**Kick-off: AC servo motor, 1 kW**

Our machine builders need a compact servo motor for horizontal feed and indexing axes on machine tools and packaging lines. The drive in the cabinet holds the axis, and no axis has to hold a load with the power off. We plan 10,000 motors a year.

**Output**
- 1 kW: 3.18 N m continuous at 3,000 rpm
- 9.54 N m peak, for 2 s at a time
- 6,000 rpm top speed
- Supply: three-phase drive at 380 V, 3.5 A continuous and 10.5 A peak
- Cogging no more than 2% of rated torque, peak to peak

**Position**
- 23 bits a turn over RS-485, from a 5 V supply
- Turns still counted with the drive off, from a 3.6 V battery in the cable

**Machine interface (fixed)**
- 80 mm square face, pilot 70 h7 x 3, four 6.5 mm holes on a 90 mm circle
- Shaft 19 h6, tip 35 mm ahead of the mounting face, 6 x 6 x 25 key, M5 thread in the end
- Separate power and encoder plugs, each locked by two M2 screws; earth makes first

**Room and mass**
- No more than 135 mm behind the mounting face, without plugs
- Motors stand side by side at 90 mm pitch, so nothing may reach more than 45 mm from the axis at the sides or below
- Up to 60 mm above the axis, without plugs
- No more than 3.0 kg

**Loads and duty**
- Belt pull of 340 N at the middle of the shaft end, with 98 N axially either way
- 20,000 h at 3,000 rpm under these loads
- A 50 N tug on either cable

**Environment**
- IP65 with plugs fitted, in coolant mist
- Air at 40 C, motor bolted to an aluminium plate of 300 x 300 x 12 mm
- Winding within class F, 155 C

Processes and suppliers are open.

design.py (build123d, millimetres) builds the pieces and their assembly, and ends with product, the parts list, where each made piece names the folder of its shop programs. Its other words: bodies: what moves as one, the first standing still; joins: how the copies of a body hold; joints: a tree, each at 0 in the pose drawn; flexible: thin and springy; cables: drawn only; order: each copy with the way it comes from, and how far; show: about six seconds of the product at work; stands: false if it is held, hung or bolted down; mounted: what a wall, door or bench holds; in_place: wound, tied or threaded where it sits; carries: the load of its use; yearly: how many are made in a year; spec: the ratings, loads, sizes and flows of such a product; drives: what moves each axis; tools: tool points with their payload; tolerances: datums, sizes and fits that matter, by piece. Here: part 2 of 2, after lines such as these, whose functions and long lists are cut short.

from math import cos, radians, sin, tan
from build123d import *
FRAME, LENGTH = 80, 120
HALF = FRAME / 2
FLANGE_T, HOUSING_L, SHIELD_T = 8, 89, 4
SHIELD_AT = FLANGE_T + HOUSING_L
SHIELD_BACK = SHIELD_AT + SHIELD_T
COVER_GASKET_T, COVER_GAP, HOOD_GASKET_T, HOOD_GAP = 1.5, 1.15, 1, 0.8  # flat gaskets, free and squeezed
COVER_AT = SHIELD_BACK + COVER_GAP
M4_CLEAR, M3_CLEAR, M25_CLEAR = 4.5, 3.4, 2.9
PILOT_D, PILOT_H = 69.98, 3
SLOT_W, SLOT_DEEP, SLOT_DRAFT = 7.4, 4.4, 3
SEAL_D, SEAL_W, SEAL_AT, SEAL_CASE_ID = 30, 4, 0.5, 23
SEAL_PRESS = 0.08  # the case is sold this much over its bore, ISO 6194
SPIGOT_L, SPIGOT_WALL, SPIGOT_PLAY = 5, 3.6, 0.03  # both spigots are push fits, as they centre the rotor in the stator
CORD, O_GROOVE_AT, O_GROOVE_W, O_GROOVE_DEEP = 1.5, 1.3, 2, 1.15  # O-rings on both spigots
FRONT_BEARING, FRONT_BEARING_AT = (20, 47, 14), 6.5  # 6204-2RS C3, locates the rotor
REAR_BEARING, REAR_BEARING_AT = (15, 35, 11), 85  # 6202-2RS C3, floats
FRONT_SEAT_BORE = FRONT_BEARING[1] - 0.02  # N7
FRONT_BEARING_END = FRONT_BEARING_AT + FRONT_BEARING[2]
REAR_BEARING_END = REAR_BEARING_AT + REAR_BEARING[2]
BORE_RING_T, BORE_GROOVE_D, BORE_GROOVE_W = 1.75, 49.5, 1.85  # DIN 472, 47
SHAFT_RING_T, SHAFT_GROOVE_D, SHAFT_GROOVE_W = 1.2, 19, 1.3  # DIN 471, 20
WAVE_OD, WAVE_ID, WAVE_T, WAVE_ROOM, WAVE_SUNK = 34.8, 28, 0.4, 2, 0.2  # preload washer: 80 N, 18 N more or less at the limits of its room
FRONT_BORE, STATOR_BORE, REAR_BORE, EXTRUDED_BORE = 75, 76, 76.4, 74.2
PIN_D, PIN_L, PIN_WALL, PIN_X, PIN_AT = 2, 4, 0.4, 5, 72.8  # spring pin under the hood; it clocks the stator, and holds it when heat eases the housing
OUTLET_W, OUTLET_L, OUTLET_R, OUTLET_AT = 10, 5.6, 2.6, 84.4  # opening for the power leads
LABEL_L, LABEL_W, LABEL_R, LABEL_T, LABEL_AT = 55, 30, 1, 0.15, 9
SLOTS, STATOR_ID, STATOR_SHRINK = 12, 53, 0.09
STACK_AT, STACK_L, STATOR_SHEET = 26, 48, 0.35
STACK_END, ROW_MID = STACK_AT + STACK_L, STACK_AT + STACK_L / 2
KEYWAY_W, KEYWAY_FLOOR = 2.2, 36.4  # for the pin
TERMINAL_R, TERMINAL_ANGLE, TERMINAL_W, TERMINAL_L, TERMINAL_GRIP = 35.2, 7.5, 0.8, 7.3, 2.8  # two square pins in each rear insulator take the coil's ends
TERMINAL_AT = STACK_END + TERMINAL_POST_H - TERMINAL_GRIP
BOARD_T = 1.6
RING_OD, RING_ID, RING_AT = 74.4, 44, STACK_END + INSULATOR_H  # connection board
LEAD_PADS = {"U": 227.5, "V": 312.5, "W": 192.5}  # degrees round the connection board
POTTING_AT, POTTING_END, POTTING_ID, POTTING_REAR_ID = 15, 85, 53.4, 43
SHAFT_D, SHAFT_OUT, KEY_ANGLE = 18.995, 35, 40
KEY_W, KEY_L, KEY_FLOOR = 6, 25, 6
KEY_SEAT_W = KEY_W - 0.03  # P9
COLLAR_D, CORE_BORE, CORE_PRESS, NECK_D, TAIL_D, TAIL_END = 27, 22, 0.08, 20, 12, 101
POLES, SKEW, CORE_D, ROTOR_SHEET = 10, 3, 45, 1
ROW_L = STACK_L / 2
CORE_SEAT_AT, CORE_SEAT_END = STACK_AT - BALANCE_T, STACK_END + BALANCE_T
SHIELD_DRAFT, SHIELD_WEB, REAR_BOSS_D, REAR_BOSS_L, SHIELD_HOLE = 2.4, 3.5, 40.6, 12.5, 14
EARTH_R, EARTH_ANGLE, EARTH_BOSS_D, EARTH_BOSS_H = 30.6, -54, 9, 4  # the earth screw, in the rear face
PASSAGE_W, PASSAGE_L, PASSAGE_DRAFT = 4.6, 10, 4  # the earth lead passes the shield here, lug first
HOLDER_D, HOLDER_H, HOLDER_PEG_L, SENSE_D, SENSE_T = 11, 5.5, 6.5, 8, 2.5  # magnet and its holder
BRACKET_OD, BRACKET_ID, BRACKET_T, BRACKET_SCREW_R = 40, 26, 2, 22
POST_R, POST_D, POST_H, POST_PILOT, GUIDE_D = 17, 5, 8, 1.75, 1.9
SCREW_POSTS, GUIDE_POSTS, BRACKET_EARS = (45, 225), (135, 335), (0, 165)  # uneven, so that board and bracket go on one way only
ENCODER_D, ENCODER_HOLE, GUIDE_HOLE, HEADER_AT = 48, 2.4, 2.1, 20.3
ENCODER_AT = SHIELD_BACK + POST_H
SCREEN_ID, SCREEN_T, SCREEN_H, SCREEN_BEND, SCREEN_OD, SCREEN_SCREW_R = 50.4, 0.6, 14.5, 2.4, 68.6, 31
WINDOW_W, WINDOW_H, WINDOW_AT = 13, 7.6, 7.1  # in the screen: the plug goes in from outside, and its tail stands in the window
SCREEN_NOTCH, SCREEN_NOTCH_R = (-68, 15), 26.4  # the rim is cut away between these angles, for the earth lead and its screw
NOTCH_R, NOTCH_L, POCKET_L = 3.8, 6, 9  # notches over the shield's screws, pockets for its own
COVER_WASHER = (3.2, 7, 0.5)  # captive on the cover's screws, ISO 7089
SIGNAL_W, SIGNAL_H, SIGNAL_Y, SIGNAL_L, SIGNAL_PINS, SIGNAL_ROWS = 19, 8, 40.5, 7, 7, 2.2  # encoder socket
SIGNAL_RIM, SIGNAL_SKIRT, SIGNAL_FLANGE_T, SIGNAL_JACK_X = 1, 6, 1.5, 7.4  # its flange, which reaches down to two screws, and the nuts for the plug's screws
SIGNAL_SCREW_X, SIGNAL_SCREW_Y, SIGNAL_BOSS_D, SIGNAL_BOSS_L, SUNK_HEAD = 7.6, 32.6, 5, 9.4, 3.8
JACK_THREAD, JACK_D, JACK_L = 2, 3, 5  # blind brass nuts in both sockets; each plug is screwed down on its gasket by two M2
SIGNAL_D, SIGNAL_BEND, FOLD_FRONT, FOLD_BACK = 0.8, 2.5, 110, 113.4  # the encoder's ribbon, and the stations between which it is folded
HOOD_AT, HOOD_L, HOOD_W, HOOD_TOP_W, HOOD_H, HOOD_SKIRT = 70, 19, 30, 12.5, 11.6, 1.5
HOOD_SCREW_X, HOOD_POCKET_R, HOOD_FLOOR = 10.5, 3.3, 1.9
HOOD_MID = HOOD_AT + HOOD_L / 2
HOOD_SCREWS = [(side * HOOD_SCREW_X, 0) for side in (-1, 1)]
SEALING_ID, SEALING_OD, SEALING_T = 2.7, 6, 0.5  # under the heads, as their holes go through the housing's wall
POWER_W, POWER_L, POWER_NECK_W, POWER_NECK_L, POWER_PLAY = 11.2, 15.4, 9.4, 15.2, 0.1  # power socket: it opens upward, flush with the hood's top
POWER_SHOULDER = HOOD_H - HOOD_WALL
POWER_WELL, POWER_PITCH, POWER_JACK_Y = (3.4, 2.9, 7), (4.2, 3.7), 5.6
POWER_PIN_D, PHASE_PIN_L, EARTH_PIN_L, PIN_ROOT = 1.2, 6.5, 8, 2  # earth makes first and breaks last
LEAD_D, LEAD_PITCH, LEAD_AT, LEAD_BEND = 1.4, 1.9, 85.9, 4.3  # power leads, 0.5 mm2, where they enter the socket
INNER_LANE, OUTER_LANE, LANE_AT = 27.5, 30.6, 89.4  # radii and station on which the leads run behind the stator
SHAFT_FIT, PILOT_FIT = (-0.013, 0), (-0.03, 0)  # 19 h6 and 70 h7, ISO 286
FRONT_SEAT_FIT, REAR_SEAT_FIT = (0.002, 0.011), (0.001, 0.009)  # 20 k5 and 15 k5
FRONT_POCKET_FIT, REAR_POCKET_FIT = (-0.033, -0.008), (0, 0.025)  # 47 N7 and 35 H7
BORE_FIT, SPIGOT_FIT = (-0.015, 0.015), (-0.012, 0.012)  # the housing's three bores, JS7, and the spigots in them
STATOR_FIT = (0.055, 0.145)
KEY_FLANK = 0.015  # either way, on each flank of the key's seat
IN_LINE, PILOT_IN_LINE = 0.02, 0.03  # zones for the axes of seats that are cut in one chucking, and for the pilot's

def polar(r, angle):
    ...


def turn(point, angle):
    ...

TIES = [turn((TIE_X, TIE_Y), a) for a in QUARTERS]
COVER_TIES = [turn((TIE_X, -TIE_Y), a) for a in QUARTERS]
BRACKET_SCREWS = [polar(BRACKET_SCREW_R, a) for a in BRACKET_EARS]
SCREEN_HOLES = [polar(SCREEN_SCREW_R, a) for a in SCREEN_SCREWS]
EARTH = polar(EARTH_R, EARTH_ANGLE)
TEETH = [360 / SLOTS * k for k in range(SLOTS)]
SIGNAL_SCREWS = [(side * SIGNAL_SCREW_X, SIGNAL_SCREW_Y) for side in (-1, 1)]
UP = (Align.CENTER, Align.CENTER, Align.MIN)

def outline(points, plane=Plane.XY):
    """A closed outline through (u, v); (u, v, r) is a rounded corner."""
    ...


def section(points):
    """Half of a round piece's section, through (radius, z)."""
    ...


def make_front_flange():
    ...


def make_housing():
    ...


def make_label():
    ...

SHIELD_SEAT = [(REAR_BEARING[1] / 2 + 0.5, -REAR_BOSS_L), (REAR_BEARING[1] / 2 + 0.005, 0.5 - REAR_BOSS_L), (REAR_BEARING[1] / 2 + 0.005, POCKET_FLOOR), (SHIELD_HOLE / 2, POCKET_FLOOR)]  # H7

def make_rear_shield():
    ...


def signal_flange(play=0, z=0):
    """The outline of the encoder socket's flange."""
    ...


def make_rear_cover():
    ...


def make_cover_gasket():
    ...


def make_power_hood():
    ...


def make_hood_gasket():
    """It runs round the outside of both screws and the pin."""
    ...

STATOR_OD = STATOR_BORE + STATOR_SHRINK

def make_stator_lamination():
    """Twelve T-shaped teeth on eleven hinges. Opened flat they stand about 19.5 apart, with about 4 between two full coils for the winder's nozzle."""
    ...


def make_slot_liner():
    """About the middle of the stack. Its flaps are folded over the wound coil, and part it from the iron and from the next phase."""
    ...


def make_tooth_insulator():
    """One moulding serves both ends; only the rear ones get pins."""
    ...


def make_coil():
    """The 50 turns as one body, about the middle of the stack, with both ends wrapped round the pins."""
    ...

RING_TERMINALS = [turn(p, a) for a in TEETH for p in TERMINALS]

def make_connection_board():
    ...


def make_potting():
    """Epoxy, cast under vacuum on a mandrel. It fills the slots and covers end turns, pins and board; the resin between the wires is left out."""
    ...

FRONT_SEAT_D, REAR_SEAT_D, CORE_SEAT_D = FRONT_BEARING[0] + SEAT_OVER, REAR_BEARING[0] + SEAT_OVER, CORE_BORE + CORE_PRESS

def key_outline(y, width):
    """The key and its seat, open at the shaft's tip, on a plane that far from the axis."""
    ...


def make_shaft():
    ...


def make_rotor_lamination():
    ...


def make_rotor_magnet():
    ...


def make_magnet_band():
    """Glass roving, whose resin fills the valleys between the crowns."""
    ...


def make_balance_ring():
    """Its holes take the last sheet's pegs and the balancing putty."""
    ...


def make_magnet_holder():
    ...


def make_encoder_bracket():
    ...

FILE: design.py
ENCODER_HOLES = [(polar(POST_R, 180 - a), d) for posts, d in ((SCREW_POSTS, ENCODER_HOLE), (GUIDE_POSTS, GUIDE_HOLE)) for a in posts]


def make_encoder_board():
    """It lies face down, with the sensor in its middle over the magnet."""
    with BuildPart() as part:
        Cylinder(ENCODER_D / 2, BOARD_T, align=UP)
        for place, d in ENCODER_HOLES:
            with Locations(place):
                Hole(d / 2)
    return part.part


def screen_face(outer, rim=SCREEN_OD / 2):
    """The inner or outer face of the drawn cup, from the axis to the rim."""
    t = SCREEN_T if outer else 0
    r, top = SCREEN_ID / 2 + t, SCREEN_H - SCREEN_T + t
    return [(0, top), (r, top, SCREEN_BEND + t), (r, t, SCREEN_BEND + SCREEN_T - t), (rim, t)]


def screen_notch():
    """What the trimming die cuts from the rim: an arc, as a corner rounded to its radius, between two rays."""
    start, end = SCREEN_NOTCH
    half, outside = (end - start) / 2, SCREEN_OD / 2 + 1
    corner = lambda r: polar(r / cos(radians(half)), start + half)
    return [polar(SCREEN_NOTCH_R, start), polar(outside, start), corner(outside), polar(outside, end), polar(SCREEN_NOTCH_R, end), (*corner(SCREEN_NOTCH_R), SCREEN_NOTCH_R - 0.1)]


def make_magnetic_screen():
    with BuildPart() as part:
        revolve(section(screen_face(False) + screen_face(True)[::-1]), Axis.Z)
        with Locations(SCREEN_HOLES):
            Hole(M25_CLEAR / 2)
        extrude(outline(screen_notch()), amount=SCREEN_H, dir=(0, 0, 1), mode=Mode.SUBTRACT)
        with BuildSketch(Plane.XZ):
            with Locations((0, WINDOW_AT)):
                RectangleRounded(WINDOW_W, WINDOW_H, 1)
        extrude(amount=-SCREEN_OD, mode=Mode.SUBTRACT)
    return part.part


# ================================================================ Bought parts
def make_cap_screw(d, length):
    """ISO 4762."""
    head, key = {3: (5.5, 2.5), 4: (7, 3)}[d]
    with BuildPart() as part:
        revolve(section([(0, -length), (0.38 * d, -length), (d / 2, 0.12 * d - length), (d / 2, 0), (head / 2, 0), (head / 2, 0.9 * d), (head / 2 - 0.1 * d, d), (0, d)]), Axis.Z)
        with BuildSketch(Plane.XY.offset(d)):
            RegularPolygon(key / 2, 6, major_radius=False)
        extrude(amount=-0.55 * d, mode=Mode.SUBTRACT)
    return part.part


def make_pan_screw(d, length, pointed=False):
    """ISO 7045, or with a point a tapping screw."""
    head, high = {2.2: (4.2, 1.8), 2.5: (5, 2.1), 4: (8, 3.1)}[d]
    tip = [(0.09 * d, -length), (d / 2, 0.8 * d - length)] if pointed else [(0.38 * d, -length), (d / 2, 0.12 * d - length)]
    with BuildPart() as part:
        revolve(section([(0, -length), *tip, (d / 2, 0), (head / 2, 0), (head / 2, 0.7 * high, 0.4 * high), (0.3 * head, high), (0, high)]), Axis.Z)
        with BuildSketch(Plane.XY.offset(high)):
            Rectangle(0.55 * head, 0.13 * head)
            Rectangle(0.13 * head, 0.55 * head)
        extrude(amount=-0.6 * high, mode=Mode.SUBTRACT)
    return part.part


def make_sunk_screw(d, length):
    """ISO 7050, a countersunk tapping screw; its origin is in the top of its head."""
    r = SUNK_HEAD / 2
    with BuildPart() as part:
        revolve(section([(0, -length), (0.09 * d, -length), (d / 2, 0.8 * d - length), (d / 2, d / 2 - r), (r, 0), (0, 0)]), Axis.Z)
        with BuildSketch():
            Rectangle(r, r / 4)
            Rectangle(r / 4, r)
        extrude(amount=-0.9, mode=Mode.SUBTRACT)
    return part.part


def make_bearing_ring(sizes, outer):
    bore, outside, width = sizes
    between, ball, edge, play = (bore + 0.32 * (outside - bore)) / 2, 0.27 * (outside - bore), 0.3, 0.05
    fit, free, way = (outside / 2, between + 0.3, -1) if outer else (bore / 2, between, 1)
    with BuildPart() as part:
        revolve(section([(free, 0), (fit + way * edge, 0), (fit, edge), (fit, width - edge), (fit + way * edge, width), (free, width)]), Axis.Z)
        with Locations((0, 0, width / 2)):  # balls and seals go with the outer ring; the inner ring has their raceway
            Torus((bore + outside) / 4, ball / 2 + (0 if outer else play), mode=Mode.ADD if outer else Mode.SUBTRACT)
    return part.part


def make_retaining_ring(groove, thickness, depth, lug):
    """DIN 471 on a shaft, or with a negative depth DIN 472 in a bore."""
    way = 1 if depth > 0 else -1
    eye = groove / 2 + way * lug / 2
    with BuildPart() as part:
        with BuildSketch():
            Circle(groove / 2 + depth * 0.8 if way > 0 else groove / 2)
            with Locations((0, 0) if way > 0 else (-depth * 0.2, 0)):
                Circle(groove / 2 if way > 0 else groove / 2 + depth * 0.8, mode=Mode.SUBTRACT)
            with Locations([turn((eye, 0), side * 57.3 * (lug / 2 + 1) / eye) for side in (-1, 1)]):
                Circle(lug / 2 - 0.1)
                Circle(lug / 5, mode=Mode.SUBTRACT)
            Rectangle(groove, 2.6, align=(Align.MIN, Align.CENTER), mode=Mode.SUBTRACT)
        extrude(amount=thickness)
    return part.part


def make_wave_washer():
    """Three waves, 3.3 high when free, drawn as fitted and a little into both seats."""
    rise = (WAVE_ROOM - WAVE_T) / 2 + WAVE_SUNK
    rims = [Edge.make_spline([Vector(*polar(r, a), rise * (1 + cos(radians(3 * a)))) for a in range(0, 360, 15)], periodic=True) for r in (WAVE_ID / 2, WAVE_OD / 2)]
    with BuildPart() as part:
        extrude(Face.make_surface_from_curves(*rims), amount=WAVE_T, dir=(0, 0, 1))
    return part.part


def make_o_ring(bore):
    with BuildPart() as part:
        Torus(bore / 2 - O_GROOVE_DEEP + CORD / 2, CORD / 2)
    return part.part


def make_seal_case():
    r, t = (SEAL_D + SEAL_PRESS) / 2, 0.5
    with BuildPart() as part:
        revolve(section([(SEAL_CASE_ID / 2, 0), (r, 0, 0.6), (r, SEAL_W - 0.3), (r - 0.2, SEAL_W), (r - t, SEAL_W), (r - t, t), (SEAL_CASE_ID / 2, t)]), Axis.Z)
    return part.part


def make_seal_lip():
    shaft, case, t = FRONT_BEARING[0] / 2, SEAL_CASE_ID / 2, 0.5
    wall = (SEAL_D + SEAL_PRESS) / 2 - t
    with BuildPart() as part:
        revolve(section([(case, 0.1), (case, t), (wall, t), (wall, 1.2), (case + 0.3, 1.2), (shaft + 1.2, 2.4), (shaft + 1.6, 3.4), (shaft + 0.6, 3.6),
                         (shaft - 0.1, 2.8), (shaft + 0.7, 1.2), (shaft + 0.3, 0.1)]), Axis.Z)
    return part.part


def make_key():
    with BuildPart() as part:
        extrude(key_outline(0, KEY_W), amount=-KEY_W)
        chamfer([e for face in part.faces().filter_by(Axis.Y) for e in face.edges()], 0.3)
    return part.part


def make_stator_pin():
    """ISO 8752, 2.3 across when free, drawn as fitted and a little into the wall."""
    with BuildPart() as part:
        Cylinder(PIN_D / 2 + 0.04, PIN_L, align=UP)
        chamfer(part.edges().filter_by(GeomType.CIRCLE), 0.2)
        Hole(PIN_D / 2 - PIN_WALL)
        Box(0.2, PIN_D, PIN_L, align=(Align.CENTER, Align.MIN, Align.MIN), mode=Mode.SUBTRACT)
    return part.part


def make_washer(bore, outside, thickness):
    with BuildPart() as part:
        Cylinder(outside / 2, thickness, align=UP)
        Hole(bore / 2)
    return part.part


def make_encoder_magnet():
    with BuildPart() as part:
        Cylinder(SENSE_D / 2, SENSE_T, align=UP)
        chamfer(part.edges().filter_by(GeomType.CIRCLE), 0.2)
    return part.part


*PHASE_PINS, EARTH_PIN = [(x * POWER_PITCH[0] / 2, y * POWER_PITCH[1] / 2) for x in (1, -1) for y in (-1, 1)]
POWER_JACKS = [(0, side * POWER_JACK_Y) for side in (-1, 1)]
POWER_PINS_AT = HOOD_H - POWER_WELL[2] - PIN_ROOT
LEAD_ENTRIES = [(k - 1.5) * LEAD_PITCH for k in range(4)]
COLLAR_L = HOOD_GAP + 1.7


def make_power_socket():
    """In the hood's coordinates. Four contacts stand in their own wells, the hood holds it down by its shoulders, and a collar lines the housing's opening."""
    with BuildPart() as part:
        Box(POWER_W, POWER_L, POWER_SHOULDER, align=UP)
        with BuildSketch():
            RectangleRounded(POWER_NECK_W, POWER_NECK_L, 1.5)
        extrude(amount=HOOD_H)
        chamfer(part.faces().sort_by(Axis.Z)[-1].edges(), 0.3)
        with BuildSketch():
            with Locations((0, OUTLET_AT - HOOD_MID)):
                RectangleRounded(OUTLET_W - 0.2, OUTLET_L - 0.2, OUTLET_R - 0.1)
        extrude(amount=-COLLAR_L)
        with BuildSketch(Plane.XY.offset(HOOD_H)):
            with Locations(PHASE_PINS):
                Rectangle(*POWER_WELL[:2])
            with Locations(EARTH_PIN):  # the round well of the earth contact keys the plug
                Circle(POWER_WELL[1] / 2)
        extrude(amount=-POWER_WELL[2], mode=Mode.SUBTRACT)
        for places, d, depth in (([*PHASE_PINS, EARTH_PIN], POWER_PIN_D, HOOD_H - POWER_PINS_AT), (POWER_JACKS, JACK_D, JACK_L)):
            with Locations([(*p, HOOD_H) for p in places]):
                Hole(d / 2, depth)
        with Locations([(x, LEAD_AT - HOOD_MID, -COLLAR_L) for x in LEAD_ENTRIES]):
            Cylinder(LEAD_D / 2 + 0.1, COLLAR_L, align=UP, mode=Mode.SUBTRACT)
    return part.part


GH_W, GH_H, GH_L, GH_PITCH, GH_WALL, GH_PLUG_L, GH_GRIP = 12, 4.25, 4.1, 1.25, 0.6, 5.7, 0.06  # JST GH, seven ways
SIGNAL_PLACES = [((k - (SIGNAL_PINS - 1) / 2) * GH_PITCH, SIGNAL_Y + (k % 2 - 0.5) * SIGNAL_ROWS) for k in range(SIGNAL_PINS)]
SIGNAL_JACKS = [(side * SIGNAL_JACK_X, SIGNAL_Y) for side in (-1, 1)]


def make_encoder_socket():
    """Seven contacts in two rows, in a keyed mouth that opens at z = 0."""
    with BuildPart() as part:
        extrude(signal_flange(), amount=-SIGNAL_FLANGE_T)
        with BuildSketch():
            with Locations((0, SIGNAL_Y)):
                RectangleRounded(SIGNAL_W, SIGNAL_H, 1.5)
        extrude(amount=-SIGNAL_L)
        with BuildSketch():
            with Locations((0, SIGNAL_Y)):
                Trapezoid(10.6, SIGNAL_H - 2.6, 80)
            fillet(vertices(), 1)
        extrude(amount=2 - SIGNAL_L, mode=Mode.SUBTRACT)
        with Locations(SIGNAL_PLACES):
            Hole(0.4)
        with Locations(SIGNAL_JACKS):
            Hole(JACK_D / 2, JACK_L)
        with Locations(SIGNAL_SCREWS):
            CounterSinkHole(ENCODER_HOLE / 2, SUNK_HEAD / 2, counter_sink_angle=90)
    return part.part


def make_jack_nut():
    """It lies flush with its socket's face, at z = 0."""
    with BuildPart() as part:
        Cylinder(JACK_D / 2, JACK_L, align=(Align.CENTER, Align.CENTER, Align.MAX))
        Hole(JACK_THREAD / 2, JACK_L - 0.5)
    return part.part


def make_contact(d, length):
    with BuildPart() as part:
        Cylinder(d / 2, length, align=UP)
        chamfer(part.edges().sort_by(Axis.Z)[-1], d / 4)
    return part.part


def make_terminal_pin():
    with BuildPart() as part:
        Box(TERMINAL_W, TERMINAL_W, TERMINAL_L, align=UP)
        chamfer(part.edges().filter_by(Plane.XY), TERMINAL_W / 4)
    return part.part


def make_encoder_header():
    """It stands on the board at z = 0 and opens toward y."""
    with BuildPart() as part:
        Box(GH_W, GH_L, GH_H, align=UP)
        with Locations((0, GH_WALL, GH_WALL)):
            Box(GH_W - 2, GH_L, GH_H - 2 * GH_WALL, align=UP, mode=Mode.SUBTRACT)
    return part.part


def make_encoder_plug():
    with BuildPart() as part:
        Box(GH_W - 2 + GH_GRIP, GH_PLUG_L, GH_H - 2 * GH_WALL, align=(Align.CENTER, Align.MIN, Align.CENTER))
        chamfer(part.faces().sort_by(Axis.Y)[0].edges(), 0.3)
        with Locations([Location((x, GH_PLUG_L, 0), (-90, 0, 0)) for x, _ in SIGNAL_PLACES]):
            Hole(0.45, 2)
    return part.part


LUG_T, LUG_REACH, TOOTHED_T = 0.8, 12, 0.5


def make_earth_lug():
    with BuildPart() as part:
        with BuildSketch():
            Circle(4)
            Rectangle(LUG_REACH - 4, 3, align=(Align.MIN, Align.CENTER))
            Circle(4.3 / 2, mode=Mode.SUBTRACT)
        extrude(amount=LUG_T)
        with BuildSketch(Plane.YZ.offset(LUG_REACH)):
            with Locations((0, 1.6)):
                Circle(1.55)
                Circle(LEAD_D / 2 + 0.1, mode=Mode.SUBTRACT)
        extrude(amount=-5)
    return part.part


def make_earth_grommet():
    """Slit, so that it goes over the lead; it is pushed in from the rear, and spreads in the tapered passage."""
    with BuildPart() as part:
        with BuildSketch():
            SlotOverall(PASSAGE_L + 0.6, PASSAGE_W + 0.6, rotation=90)
        extrude(amount=-SHIELD_WEB, taper=-PASSAGE_DRAFT)
        Hole(LEAD_D / 2 + 0.05)
        Box(0.05, PASSAGE_L, SHIELD_WEB, align=(Align.CENTER, Align.MIN, Align.MAX), mode=Mode.SUBTRACT)
    return part.part


def make_toothed_washer():
    with BuildPart() as part:
        with BuildSketch():
            Circle(4)
            Circle(4.3 / 2, mode=Mode.SUBTRACT)
            with PolarLocations(4, 8):
                Rectangle(1.8, 1, mode=Mode.SUBTRACT)
        extrude(amount=TOOTHED_T)
    return part.part


# ================================================================ Assembly
MOTOR = Location(Plane(origin=(0, 0, HALF), x_dir=(-1, 0, 0), z_dir=(0, 1, 0)))
STATOR_SHEETS, ROW_SHEETS = round(STACK_L / STATOR_SHEET), round(ROW_L / ROTOR_SHEET)
HOOD = Location((0, HOOD_MID, FRAME + HOOD_GAP))
LUG_AT = SHIELD_BACK + TOOTHED_T
LUG_ANGLE = EARTH_ANGLE + 100


def at(z, place=(0, 0), angle=0, forward=False):
    """A place at station z, turned about its own axis, parallel to the shaft; forward: the piece's own z points to the shaft's tip."""
    return MOTOR * Location((*place, z), (0, 0, angle)) * Rotation(180 * forward, 0, 0)


def on_rotor(z, angle=0, forward=False):
    return at(z, angle=KEY_ANGLE + angle, forward=forward)


if __name__ == "__main__":
    stator_lamination, slot_liner, tooth_insulator, coil = make_stator_lamination(), make_slot_liner(), make_tooth_insulator(), make_coil()
    rotor_lamination, rotor_magnet, magnet_band, balance_ring = make_rotor_lamination(), make_rotor_magnet(), make_magnet_band(), make_balance_ring()
    sealing_washer, cover_washer = make_washer(SEALING_ID, SEALING_OD, SEALING_T), make_washer(*COVER_WASHER)
    terminal_pin, jack_nut, socket_screw = make_terminal_pin(), make_jack_nut(), make_sunk_screw(2.2, 7)
    tie_screw, cover_screw = make_cap_screw(4, 12), make_cap_screw(3, 14)
    hood_screw, encoder_screw, board_screw = make_pan_screw(2.5, 6), make_pan_screw(2.5, 6), make_pan_screw(2.2, 8, pointed=True)
    power_contact, signal_contact = make_contact(POWER_PIN_D, PHASE_PIN_L), make_contact(0.8, SIGNAL_L)
    rows = ((STACK_AT, 0), (ROW_MID, SKEW))
    assembly = Compound(children=[
        at(0) * make_front_flange(),  # Front flange-1
        at(FLANGE_T) * make_housing(),  # Housing-1
        at(SHIELD_AT) * make_rear_shield(),  # Rear shield-1
        at(COVER_AT) * make_rear_cover(),  # Rear cover-1
        at(SHIELD_BACK) * make_cover_gasket(),  # Cover gasket-1
        HOOD * make_power_hood(),  # Power hood-1
        Location((0, HOOD_MID, FRAME)) * make_hood_gasket(),  # Hood gasket-1
        Location(Plane(origin=(HALF, LABEL_AT + LABEL_L / 2, HALF), x_dir=(0, 1, 0), z_dir=(1, 0, 0))) * make_label(),  # Label-1
        *[at(STACK_AT + k * STACK_L / STATOR_SHEETS) * stator_lamination for k in range(STATOR_SHEETS)],  # Stator lamination
        *[at(ROW_MID, angle=a, forward=flipped) * slot_liner for flipped in (False, True) for a in TEETH],  # Slot liner
        *[at(z, angle=a, forward=z == STACK_AT) * tooth_insulator for z in (STACK_AT, STACK_END) for a in TEETH],  # Tooth insulator
        *[at(ROW_MID, angle=a) * coil for a in TEETH],  # Coil
        *[at(TERMINAL_AT, p) * terminal_pin for p in RING_TERMINALS],  # Terminal pin
        at(RING_AT) * make_connection_board(),  # Connection board-1
        at(0) * make_potting(),  # Potting-1
        at(PIN_AT, (PIN_X, KEYWAY_FLOOR)) * Rotation(-90, 0, 0) * make_stator_pin(),  # Stator pin-1
        on_rotor(0) * make_shaft(),  # Shaft-1
        on_rotor(-SHAFT_OUT) * Location((0, KEY_FLOOR, 0)) * make_key(),  # Key-1
        *[on_rotor(ROW_MID - k * ROTOR_SHEET, forward=True) * rotor_lamination for k in range(ROW_SHEETS)],  # Rotor lamination
        *[on_rotor(ROW_MID + k * ROTOR_SHEET, SKEW) * rotor_lamination for k in range(ROW_SHEETS)],  # Rotor lamination
        *[on_rotor(z, skew + 360 / POLES * k) * rotor_magnet for z, skew in rows for k in range(POLES)],  # Rotor magnet
        *[on_rotor(z, skew) * magnet_band for z, skew in rows],  # Magnet band
        *[on_rotor(z, skew) * balance_ring for z, skew in ((CORE_SEAT_AT, 0), (STACK_END, SKEW))],  # Balance ring
        at(FRONT_BEARING_AT) * make_bearing_ring(FRONT_BEARING, True),  # Front bearing outer ring-1
        at(FRONT_BEARING_AT) * make_bearing_ring(FRONT_BEARING, False),  # Front bearing inner ring-1
        at(REAR_BEARING_AT) * make_bearing_ring(REAR_BEARING, True),  # Rear bearing outer ring-1
        at(REAR_BEARING_AT) * make_bearing_ring(REAR_BEARING, False),  # Rear bearing inner ring-1
        at(FRONT_BEARING_END + 0.05) * make_retaining_ring(BORE_GROOVE_D, BORE_RING_T, -4.4, 6.4),  # Bore retaining ring-1
        on_rotor(FRONT_BEARING_AT - SHAFT_RING_T - 0.05) * make_retaining_ring(SHAFT_GROOVE_D, SHAFT_RING_T, 2.6, 4),  # Shaft retaining ring-1
        at(REAR_BEARING_END - WAVE_SUNK) * make_wave_washer(),  # Wave washer-1
        at(SEAL_AT) * make_seal_case(),  # Shaft seal case-1
        at(SEAL_AT) * make_seal_lip(),  # Shaft seal lip-1
        at(FLANGE_T + O_GROOVE_AT + O_GROOVE_W / 2) * make_o_ring(FRONT_BORE),  # Front O-ring-1
        at(SHIELD_AT - O_GROOVE_AT - O_GROOVE_W / 2) * make_o_ring(REAR_BORE),  # Rear O-ring-1
        on_rotor(TAIL_END) * make_magnet_holder(),  # Magnet holder-1
        on_rotor(TAIL_END + HOLDER_H - SENSE_T) * make_encoder_magnet(),  # Encoder magnet-1
        at(SHIELD_BACK) * make_encoder_bracket(),  # Encoder bracket-1
        at(ENCODER_AT + BOARD_T, angle=180, forward=True) * make_encoder_board(),  # Encoder board-1
        at(ENCODER_AT, (0, HEADER_AT), 180, forward=True) * make_encoder_header(),  # Encoder header-1
        at(ENCODER_AT - GH_H / 2, (0, HEADER_AT - GH_L / 2 + GH_WALL)) * make_encoder_plug(),  # Encoder plug-1
        at(SHIELD_BACK) * make_magnetic_screen(),  # Magnetic screen-1
        at(LENGTH) * make_encoder_socket(),  # Encoder socket-1
        *[at(LENGTH - SIGNAL_L - 1, p) * signal_contact for p in SIGNAL_PLACES],  # Encoder contact
        *[at(LENGTH, p) * jack_nut for p in SIGNAL_JACKS],  # Encoder socket nut
        *[at(LENGTH, p) * socket_screw for p in SIGNAL_SCREWS],  # Socket screw
        HOOD * make_power_socket(),  # Power socket-1
        *[HOOD * Location((*p, POWER_PINS_AT)) * power_contact for p in PHASE_PINS],  # Power contact
        HOOD * Location((*EARTH_PIN, POWER_PINS_AT)) * make_contact(POWER_PIN_D, EARTH_PIN_L),  # Earth contact-1
        *[HOOD * Location((*p, HOOD_H)) * jack_nut for p in POWER_JACKS],  # Power socket nut
        at(SHIELD_BACK, (EARTH_R, 0)) * make_earth_grommet(),  # Earth grommet-1
        at(SHIELD_BACK, EARTH) * make_toothed_washer(),  # Toothed washer-1
        at(LUG_AT, EARTH, LUG_ANGLE) * make_earth_lug(),  # Earth lug-1
        at(LUG_AT + LUG_T, EARTH) * make_pan_screw(4, 8),  # Earth screw-1
        *[at(SLOT_DEEP, p, forward=True) * tie_screw for p in TIES],  # Housing screw
        *[at(SHIELD_BACK, p) * tie_screw for p in TIES],  # Housing screw
        *[at(LENGTH - POCKET_L, p) * cover_washer for p in COVER_TIES],  # Cover washer
        *[at(LENGTH - POCKET_L + COVER_WASHER[2], p) * cover_screw for p in COVER_TIES],  # Cover screw
        *[HOOD * Location((*p, HOOD_FLOOR)) * sealing_washer for p in HOOD_SCREWS],  # Sealing washer
        *[HOOD * Location((*p, HOOD_FLOOR + SEALING_T)) * hood_screw for p in HOOD_SCREWS],  # Hood screw
        *[at(SHIELD_BACK + BRACKET_T, p) * encoder_screw for p in BRACKET_SCREWS],  # Encoder screw
        *[at(SHIELD_BACK + SCREEN_T, p) * encoder_screw for p in SCREEN_HOLES],  # Encoder screw
        *[at(ENCODER_AT + BOARD_T, polar(POST_R, a)) * board_screw for a in SCREW_POSTS],  # Board screw
    ])


def copies(name, count, first=1):
    return [f"{name}-{k}" for k in range(first, first + count)]


def made(name, material, finish):
    return {name: {"folder": name.lower().replace(" ", "_"), "material": material, "finish": finish}}


def fit(d, z, band, nominal=None, **words):
    """A round face, drawn d across at z, and the band that it is held to."""
    return {"at": [0, -d / 2, z], "size": [round((nominal or d) + limit - d, 3) for limit in band], **words}


def lane(start, radius, x):
    """A power lead's way from that angle round the free ring behind the stator, and up into the socket."""
    way = 1 if x > 0 else -1
    end = 90 - way * 38
    start = start - 360 if way > 0 and start > 180 else start
    steps = max(round(abs(end - start) / 30), 1)
    arc = [start + (end - start) * k / steps for k in range(steps + 1)]
    return [((*polar(radius, a), LANE_AT), (*polar(way, a + 90), 0)) for a in arc] + [((x, HALF - 3, LEAD_AT), (0, 1, 0)), ((x, HALF, LEAD_AT), (0, 1, 0))]


def cable(d, colour, points):
    place = lambda p: [round(v, 2) for v in (MOTOR * Location(p)).position]
    heading = lambda v: [round(u, 3) for u in (-v[0], v[2], v[1])]
    return {"d": d, "finish": f"{colour} plastic", "through": [["frame", place(p), heading(v)] for p, v in points]}


def phase_lead(phase, colour, radius, x):
    """From its pad, straight out of the potting, and into its lane."""
    angle, up = LEAD_PADS[phase], (0, 0, 1)
    rise = [((*polar(TERMINAL_R, angle), z), up) for z in (RING_AT + BOARD_T, POTTING_END)]
    return cable(LEAD_D, colour, rise + lane(angle + (28 if x > 0 else -28), radius, x))


def earth_lead():
    """From the lug in a bow to the grommet, forward through the shield, and into its lane."""
    barrel, forward = tuple(e + v for e, v in zip(EARTH, polar(LUG_REACH, LUG_ANGLE))), (0, 0, -1)
    crown = ((*polar(EARTH_R, -9), SHIELD_BACK + LEAD_BEND + 0.3), (*polar(1, 81), 0))
    through = [((EARTH_R, 0, z), forward) for z in (SHIELD_BACK, SHIELD_BACK - SHIELD_WEB - 2)]
    return cable(LEAD_D, "green", [((*barrel, LUG_AT + 1.6), (*polar(1, LUG_ANGLE), 0)), crown, *through, *lane(12, OUTER_LANE, LEAD_ENTRIES[3])])


def signal_lead(place, colour):
    """One core of the ribbon: out of the plug and in one fold, well behind the gasket, to the socket. The fold lets the cover stand 20 back for plugging."""
    (x, y), r, up, back = place, SIGNAL_BEND, (0, 1, 0), (0, 0, 1)
    tail, z = HEADER_AT - GH_L / 2 + GH_WALL + GH_PLUG_L, ENCODER_AT - GH_H / 2
    first = tail + 1 + r
    second = first + 2 * r
    way = [(tail, z, up), (first - r, z, up), (first, z + r, back), (first, FOLD_BACK, back), (first + r, FOLD_BACK + r, up), (second, FOLD_BACK, (0, 0, -1)), (second, FOLD_FRONT, (0, 0, -1)),
           ((second + y) / 2, FOLD_FRONT - (y - second) / 2, up), (y, FOLD_FRONT, back), (y, LENGTH - SIGNAL_L - 1, back)]
    return cable(SIGNAL_D, colour, [((x, v, w), heading) for v, w, heading in way])


def put(names, way, travel=30):
    return {"put": names if isinstance(names, list) else [names], "from": way, "travel": travel}


def stacking(sheets, way):
    return [{"put": sheets[:1]}] + [put(sheet, way, 5) for sheet in sheets[1:]]


FRONT, REAR, TOP = [0, -1, 0], [0, 1, 0], [0, 0, 1]
STATOR, CORE = copies("Stator lamination", STATOR_SHEETS), copies("Rotor lamination", 2 * ROW_SHEETS)
CORE_ROWS = CORE[:ROW_SHEETS], CORE[ROW_SHEETS:]
LINERS, INSULATORS, COILS = copies("Slot liner", 2 * SLOTS), copies("Tooth insulator", 2 * SLOTS), copies("Coil", SLOTS)
PINS, MAGNETS = copies("Terminal pin", 2 * SLOTS), copies("Rotor magnet", 2 * POLES)
SIGNAL_UNIT = ["Encoder socket-1", *copies("Encoder contact", SIGNAL_PINS), *copies("Encoder socket nut", 2)]
POWER_UNIT = ["Power socket-1", *copies("Power contact", 3), "Earth contact-1", *copies("Power socket nut", 2)]
SPIGOT_LANDS = O_GROOVE_AT / 2, (O_GROOVE_AT + O_GROOVE_W + SPIGOT_L) / 2
SEAL = "radial shaft seal 20 x 30 x 4, NBR lip on a steel case"
POWER_SOCKET = "servo power socket with leads, 3 poles and leading earth, keyed, for an angled plug with a gasket and two M2 locking screws, 500 V 15 A, IP65"
SIGNAL_SOCKET = "servo encoder socket with ribbon, 7 poles, keyed, for a plug with a gasket and two M2 locking screws, 30 V 1 A, IP65"
JACK = {"material": "brass C360", "finish": "nickel", "threads": [{"male": False, "d": JACK_THREAD, "pitch": 0.4, "from": [0, 0, 0], "to": [0, 0, 0.5 - JACK_L]}]}

product = {
    "name": "AC servo motor, 80 mm frame, 1 kW, 380 V",
    "yearly": 10000,
    "pieces": {
        **made("Front flange", "aluminium A380", "aluminium"),
        **made("Housing", "aluminium 6063-T6", "anodised aluminium"),
        **made("Rear shield", "aluminium A380", "aluminium"),
        **made("Rear cover", "PA6-GF30 V0", "black plastic"),
        **made("Power hood", "PA6-GF30 V0", "black plastic"),
        **made("Cover gasket", "rubber NBR", "black rubber"),
        **made("Hood gasket", "rubber NBR", "black rubber"),
        **made("Label", "PET", "#d4d6d8 plastic"),
        **made("Stator lamination", "electrical steel M270-35A", "steel"),  # EN 10106
        **made("Rotor lamination", "steel DC01", "steel"),
        **made("Tooth insulator", "PBT-GF30 V0", "#eee8d8 plastic"),
        **made("Connection board", "FR4", "green plastic"),
        **made("Shaft", "steel C45", "steel"),
        **made("Balance ring", "aluminium 5052-H32", "aluminium"),
        **made("Magnet holder", "brass C360", "brass"),
        **made("Encoder bracket", "PBT-GF30 V0", "black plastic"),
        **made("Encoder board", "FR4", "green plastic"),
        **made("Magnetic screen", "steel DC01", "zinc steel"),
        "Coil": {"bought": "stator winding wire, enamelled copper 0.63 mm grade 2 class H, 6.7 m wound to 50 turns", "material": "copper", "finish": "copper", "grams": 18.9},
        "Slot liner": {"bought": "aramid slot paper 0.25 x 23 x 53, creased, class H", "material": "PET", "finish": "#e8e0c8 plastic", "grams": 0.29},
        "Terminal pin": {"bought": "bobbin terminal pin 0.8 square x 7.3, tinned, pointed", "material": "phosphor bronze", "finish": "tin"},
        "Potting": {"bought": "epoxy potting compound, mineral filled, class F, 1 W/mK", "material": "resin", "finish": "#3a3630 plastic", "grams": 55},
        "Rotor magnet": {"bought": "rotor magnet, sintered NdFeB N45SH arc 14 x 3.2 x 24, nickel plated", "material": "steel", "finish": "nickel", "grams": 7.3},  # NdFeB, not steel

        "Magnet band": {"bought": "glass-fibre banding tape with epoxy, class H", "material": "PBT-GF30", "finish": "#c9b06a plastic", "grams": 3.7},
        "Encoder magnet": {"bought": "magnet 8 x 2.5, NdFeB N35SH, magnetised across", "material": "steel", "finish": "nickel", "grams": 0.9},  # NdFeB, not steel
        "Key": {"bought": "parallel key DIN 6885 6 x 6 x 25, one round end", "material": "steel C45", "finish": "steel"},
        "Stator pin": {"bought": "slotted spring pin ISO 8752 2 x 4", "material": "spring steel", "finish": "blackened steel"},
        "Front bearing outer ring": {"bought": "BEARING 6204", "grams": 73},
        "Front bearing inner ring": {"bought": "BEARING 6204", "grams": 33},
        "Rear bearing outer ring": {"bought": "BEARING 6202", "grams": 31},
        "Rear bearing inner ring": {"bought": "BEARING 6202", "grams": 14},
        "Bore retaining ring": {"bought": "circlip DIN 472 47 x 1.75", "material": "spring steel", "finish": "blackened steel", "flexible": True},
        "Shaft retaining ring": {"bought": "circlip DIN 471 20 x 1.2", "material": "spring steel", "finish": "blackened steel", "flexible": True},
        "Wave washer": {"bought": "wave spring washer 34.8 x 28 x 0.4 for bearing preload, 3.3 high, 80 N at 2", "material": "spring steel", "finish": "blackened steel", "flexible": True},
        "Shaft seal case": {"bought": SEAL, "material": "stainless steel 304", "finish": "stainless steel"},
        "Shaft seal lip": {"bought": SEAL, "material": "rubber NBR", "finish": "black rubber"},
        "Front O-ring": {"bought": "ORING 72.5x1.5", "material": "rubber NBR"},
        "Rear O-ring": {"bought": "ORING 74x1.5", "material": "rubber NBR"},
        "Power socket": {"bought": POWER_SOCKET, "material": "PA6-GF30 V0", "finish": "black plastic"},
        "Power contact": {"bought": POWER_SOCKET, "material": "brass C260", "finish": "gold"},
        "Earth contact": {"bought": POWER_SOCKET, "material": "brass C260", "finish": "gold"},
        "Power socket nut": {"bought": POWER_SOCKET, **JACK},
        "Encoder socket": {"bought": SIGNAL_SOCKET, "material": "PA6-GF30 V0", "finish": "black plastic"},
        "Encoder contact": {"bought": SIGNAL_SOCKET, "material": "brass C260", "finish": "gold"},
        "Encoder socket nut": {"bought": SIGNAL_SOCKET, **JACK},
        "Encoder header": {"bought": "header JST SM07B-GHS-TB, 7 poles, 50 V 1 A, 105 C", "material": "PA6-GF30 V0", "finish": "white plastic"},
        "Encoder plug": {"bought": "plug JST GHR-07V-S, 7 poles, keyed, 50 V 1 A", "material": "PBT-GF30 V0", "finish": "white plastic"},
        "Earth lug": {"bought": "ring terminal M4 for 0.5 mm2, earth", "material": "copper", "finish": "tin"},
        "Earth grommet": {"bought": "slit grommet for a slot 10 x 4.6, lead 1.4", "material": "silicone", "finish": "black rubber"},
        "Toothed washer": {"bought": "toothed lock washer DIN 6797 A4.3", "material": "spring steel", "finish": "zinc steel"},
        "Sealing washer": {"bought": "NYLON M2.5", "finish": "black plastic"},
        "Cover washer": {"bought": "ISO7089 M3", "finish": "blackened steel"},
        "Earth screw": {"bought": "ISO7045 M4x8"},
        # Housing, cover, hood and encoder screws come with a patch of thread-locker, which is not listed as a join
        "Housing screw": {"bought": "ISO4762 M4x12", "finish": "blackened steel"},
        "Cover screw": {"bought": "ISO4762 M3x14", "finish": "blackened steel"},
        "Hood screw": {"bought": "ISO7045 M2.5x6", "finish": "blackened steel"},
        "Encoder screw": {"bought": "ISO7045 M2.5x6"},
        "Board screw": {"bought": "TAPPING 2.2x8"},
        "Socket screw": {"bought": "countersunk tapping screw for plastics 2.2 x 7, head to ISO 7050", "material": "stainless steel 304", "finish": "stainless steel",
                         "threads": [{"male": True, "d": 2.2, "pitch": -0.8, "from": [0, 0, -1], "to": [0, 0, -7]}]},
    },
    "bodies": {
        "frame": ["Housing-1"],
        "rotor": ["Shaft-1", "Key-1", *CORE, *MAGNETS, *copies("Magnet band", 2), *copies("Balance ring", 2), "Front bearing inner ring-1", "Rear bearing inner ring-1",
                  "Shaft retaining ring-1", "Magnet holder-1", "Encoder magnet-1"],
    },
    "joins": [
        *[[a, b, "press"] for sheets in (STATOR, *CORE_ROWS) for a, b in zip(sheets, sheets[1:])],  # peg in pit
        *[[sheet, "Housing-1", "press"] for sheet in STATOR],  # the housing is heated to 150 C and shrunk on
        ["Stator pin-1", "Housing-1", "press"],
        *[[sheet, "Shaft-1", "press"] for sheet in CORE],  # on the knurl
        *[[ring, "Shaft-1", "press"] for ring in copies("Balance ring", 2)],  # on the knurl
        *[[insulator, STATOR[0 if k < SLOTS else -1], "press"] for k, insulator in enumerate(INSULATORS)],  # each peg reaches through five sheets
        *[[COILS[k % SLOTS], liner, "glue"] for k, liner in enumerate(LINERS)],  # by the potting
        *[[COILS[k % SLOTS], insulator, "tie"] for k, insulator in enumerate(INSULATORS)],  # wound tight over both
        *[[pin, INSULATORS[SLOTS + k // 2], "press"] for k, pin in enumerate(PINS)],
        *[[pin, other, "solder"] for k, pin in enumerate(PINS) for other in (COILS[k // 2], "Connection board-1")],
        *[["Potting-1", other, "glue"] for other in ("Housing-1", "Connection board-1")],
        ["Earth grommet-1", "Rear shield-1", "press"],
        *[[magnet, CORE_ROWS[k // POLES][ROW_SHEETS // 2], "glue"] for k, magnet in enumerate(MAGNETS)],  # bonded to every sheet of its row
        *[[magnet, f"Magnet band-{k // POLES + 1}", "glue"] for k, magnet in enumerate(MAGNETS)],
        ["Key-1", "Shaft-1", "press"],
        ["Front bearing inner ring-1", "Shaft-1", "press"],
        ["Rear bearing inner ring-1", "Shaft-1", "press"],
        ["Front bearing outer ring-1", "Front flange-1", "press"],
        ["Shaft seal case-1", "Front flange-1", "press"],
        ["Magnet holder-1", "Shaft-1", "glue"],
        ["Encoder magnet-1", "Magnet holder-1", "glue"],
        ["Encoder header-1", "Encoder board-1", "solder"],
        ["Encoder plug-1", "Encoder header-1", "press"],
        ["Encoder socket-1", "Rear cover-1", "glue"],  # bedded in sealant; its two screws take the plug's pull
        ["Power socket-1", "Power hood-1", "glue"],  # bedded in sealant; its shoulders take the plug's pull
        ["Label-1", "Housing-1", "glue"],
    ],
    "joints": [{"name": "shaft", "type": "hinge", "on": "frame", "moves": "rotor", "at": [0, 0, HALF], "axis": [0, 1, 0]}],
    # 200 turns a phase; 57 V per 1000 rpm and 0.93 N m/A when hot: 3.18 N m at 3.5 A, 9.54 N m at 10.5 A; 6000 rpm at most.
    # A phase has 1.48 ohms. The rated loss, 98 W hot, takes the housing to 96 C on a plate of 300 x 300 x 12 in air of 40 C; the encoder's chips bear 125 C.
    "drives": [{"joint": "shaft", "by": ["Coil-1", "Rotor magnet-1"], "rated": 3.18, "peak": 9.54, "speed": 36000, "brake": False}],
    "tools": [{"on": "Shaft-1", "at": [0, -SHAFT_OUT / 2, HALF], "payload_kg": 34.7}],
    # Supply, from the drive in the cabinet, which also holds the fuses, the overload trips and the stop circuit:
    #   3 x 380 V, 3.5 A rated and 10.5 A peak: power socket - red, white and black leads (U, V, W) - connection board - twelve coils in star.
    #   Earth: power socket - green lead - grommet - lug on its own screw in the shield's rear face - bare joint faces and screws - housing and flange.
    #   5 V 0.1 A, and 3.6 V from the battery in the cable: encoder socket - red and black, orange and brown leads - plug - encoder board.
    #     Its 3.3 V feeds sensor and line driver. Its 2.8 V feeds controller and turn counter, from the battery (10 uA) only while the 5 V is off.
    #   Position to the drive over RS-485: blue and purple leads. Cable screen: grey lead.
    "cables": [
        phase_lead("W", "black", OUTER_LANE, LEAD_ENTRIES[0]),
        phase_lead("U", "red", INNER_LANE, LEAD_ENTRIES[1]),
        phase_lead("V", "white", INNER_LANE, LEAD_ENTRIES[2]),
        earth_lead(),
        *[signal_lead(place, colour) for place, colour in zip(SIGNAL_PLACES, ("red", "black", "blue", "purple", "orange", "brown", "grey"))],
    ],
    "order": [
        {"group": "stator", "steps": [
            *stacking(STATOR, REAR),
            # The stack is opened flat on its hinges for these steps, as far as the coils; the liners' flaps are folded last, and it is closed on a mandrel.
            put(LINERS[:SLOTS], REAR, 55),
            put(LINERS[SLOTS:], REAR, 55),
            put(INSULATORS[:SLOTS], FRONT, 10),
            put(INSULATORS[SLOTS:], REAR, 10),
            put(PINS, REAR, 10),
            *[{"put": [coil], "in_place": "wound"} for coil in COILS]]},
        {"group": "front core", "steps": stacking(CORE_ROWS[0], FRONT)},
        {"group": "rear core", "steps": stacking(CORE_ROWS[1], REAR)},
        {"group": "rotor", "steps": [
            {"put": ["Shaft-1"]},
            put("Balance ring-1", REAR, 85),
            put("@front core", REAR, 85),
            put("@rear core", REAR, 60),
            put("Balance ring-2", REAR, 35),
            put(MAGNETS[:POLES], FRONT),
            put(MAGNETS[POLES:], REAR),
            *[{"put": [band], "in_place": "wound"} for band in copies("Magnet band", 2)],
            put(["Rear bearing inner ring-1", "Rear bearing outer ring-1"], REAR, 20)]},
        {"group": "drive end", "steps": [
            {"put": ["Front flange-1"]},
            put(["Front bearing inner ring-1", "Front bearing outer ring-1"], REAR, 22),
            put("Bore retaining ring-1", REAR, 10),
            put("Front O-ring-1", REAR, 20),
            put("@rotor", REAR, 65),
            put("Shaft retaining ring-1", FRONT, 45),
            put(["Shaft seal case-1", "Shaft seal lip-1"], FRONT, 45)]},
        {"group": "shield", "steps": [
            {"put": ["Rear shield-1"]},
            put("Rear O-ring-1", FRONT, 15),
            put("Wave washer-1", FRONT, 18)]},
        {"group": "holder", "steps": [{"put": ["Magnet holder-1"]}, put("Encoder magnet-1", REAR, 5)]},
        {"group": "board", "steps": [{"put": ["Encoder board-1"]}, put("Encoder header-1", FRONT, 5)]},
        {"group": "cover", "steps": [{"put": ["Rear cover-1"]}, put(SIGNAL_UNIT, REAR, 12), put(copies("Socket screw", 2), REAR, 12)]},
        {"put": ["Housing-1"]},
        put("@stator", REAR, 85),
        put("Stator pin-1", TOP, 8),
        put("Connection board-1", REAR, 18),
        put("Hood gasket-1", TOP, 10),
        put(POWER_UNIT, TOP, 12),  # its phase leads are soldered to the connection board through the open rear end
        put("Power hood-1", TOP, 15),
        put(copies("Sealing washer", 2), TOP, 15),
        put(copies("Hood screw", 2), TOP, 20),
        {"put": ["Potting-1"], "in_place": "poured"},
        put("@drive end", FRONT, 100),
        put(copies("Housing screw", 4), FRONT, 20),
        put("@shield", REAR, 40),  # over the earth lead, which stands straight out of the housing
        put(copies("Housing screw", 4, 5), REAR, 20),
        put("Earth grommet-1", REAR, 10),
        put("Toothed washer-1", REAR, 10),
        put("Earth lug-1", REAR, 10),
        put("Earth screw-1", REAR, 15),
        put("@holder", REAR, 12),
        put("Encoder bracket-1", REAR, 12),
        put(copies("Encoder screw", 2), REAR, 20),
        put("@board", REAR, 12),
        put(copies("Board screw", 2), REAR, 12),
        put("Cover gasket-1", REAR, 20),
        put("Magnetic screen-1", REAR, 20),
        put(copies("Encoder screw", 3, 3), REAR, 25),
        put("Encoder plug-1", TOP, 10),  # through the screen's window, while the cover waits 20 behind its seat
        put("@cover", REAR, 20),
        put(copies("Cover washer", 4), REAR, 15),
        put(copies("Cover screw", 4), REAR, 28),
        put("Key-1", [sin(radians(KEY_ANGLE)), 0, cos(radians(KEY_ANGLE))], 10),
        put("Label-1", [1, 0, 0], 10),
    ],
    "show": [
        {"move": {"shaft": 90}, "seconds": 0.6},
        {"move": {"shaft": 180}, "seconds": 0.6},
        {"move": {"shaft": 270}, "seconds": 0.6},
        {"move": {"shaft": 1080}, "seconds": 2, "steady": True},
        {"move": {"shaft": 0}, "seconds": 2.2},
    ],
    "tolerances": {
        "Shaft": {"features": [
            fit(SHAFT_D, -SHAFT_OUT / 2, SHAFT_FIT, round(SHAFT_D)),
            fit(FRONT_SEAT_D, FRONT_BEARING_AT + FRONT_BEARING[2] / 2, FRONT_SEAT_FIT, FRONT_BEARING[0]),
            fit(REAR_SEAT_D, REAR_BEARING_AT + REAR_BEARING[2] / 2, REAR_SEAT_FIT, REAR_BEARING[0]),
            *[{"at": [side * KEY_SEAT_W / 2, KEY_FLOOR + 1, KEY_L / 2 - SHAFT_OUT], "place": KEY_FLANK} for side in (-1, 1)]]},
        "Front flange": {"features": [
            fit(PILOT_D, -PILOT_H / 2, PILOT_FIT, round(PILOT_D), position=PILOT_IN_LINE),
            fit(FRONT_SEAT_BORE, FRONT_BEARING_AT + FRONT_BEARING[2] / 2, FRONT_POCKET_FIT, FRONT_BEARING[1], position=IN_LINE),
            *[fit(FRONT_BORE - SPIGOT_PLAY, FLANGE_T + h, SPIGOT_FIT, position=IN_LINE) for h in SPIGOT_LANDS]]},
        "Rear shield": {"features": [
            fit(2 * SHIELD_SEAT[1][0], -REAR_BOSS_L / 2, REAR_POCKET_FIT, REAR_BEARING[1], position=IN_LINE),
            *[fit(REAR_BORE - SPIGOT_PLAY, -h, SPIGOT_FIT, position=IN_LINE) for h in SPIGOT_LANDS]]},
        "Housing": {"features": [fit(d, z, BORE_FIT, position=IN_LINE) for d, z in ((FRONT_BORE, SPIGOT_L), (STATOR_BORE, ROW_MID - FLANGE_T), (REAR_BORE, HOUSING_L - SPIGOT_L))]},
        "Stator lamination": {"features": [fit(STATOR_OD, STATOR_SHEET / 2, STATOR_FIT, STATOR_BORE)]},
    },
    "stands": False,
    "mounted": ["Front flange-1"],
    "carries": [{"on": ["Shaft-1"], "newtons": 340}],
    "spec": {
        "size": [FRAME, LENGTH + SHAFT_OUT, None], "grams": 2710, "volts": 380, "watts": 1000, "ip": 65,
        "mates": [["Front flange-1", "PCD 90"], ["Shaft-1", "M5"], ["Power socket nut-1", "M2"], ["Encoder socket nut-1", "M2"]],
        "loads": [{"joint": "shaft", "newton_metres": 9.54}, {"on": "Shaft-1", "newtons": 98, "way": [0, 1, 0], "at": [0, -SHAFT_OUT, HALF]},
                  {"on": "Power socket-1", "newtons": 50, "way": TOP}, {"on": "Encoder socket-1", "newtons": 50, "way": REAR}],  # a tug at each cable
    },
}
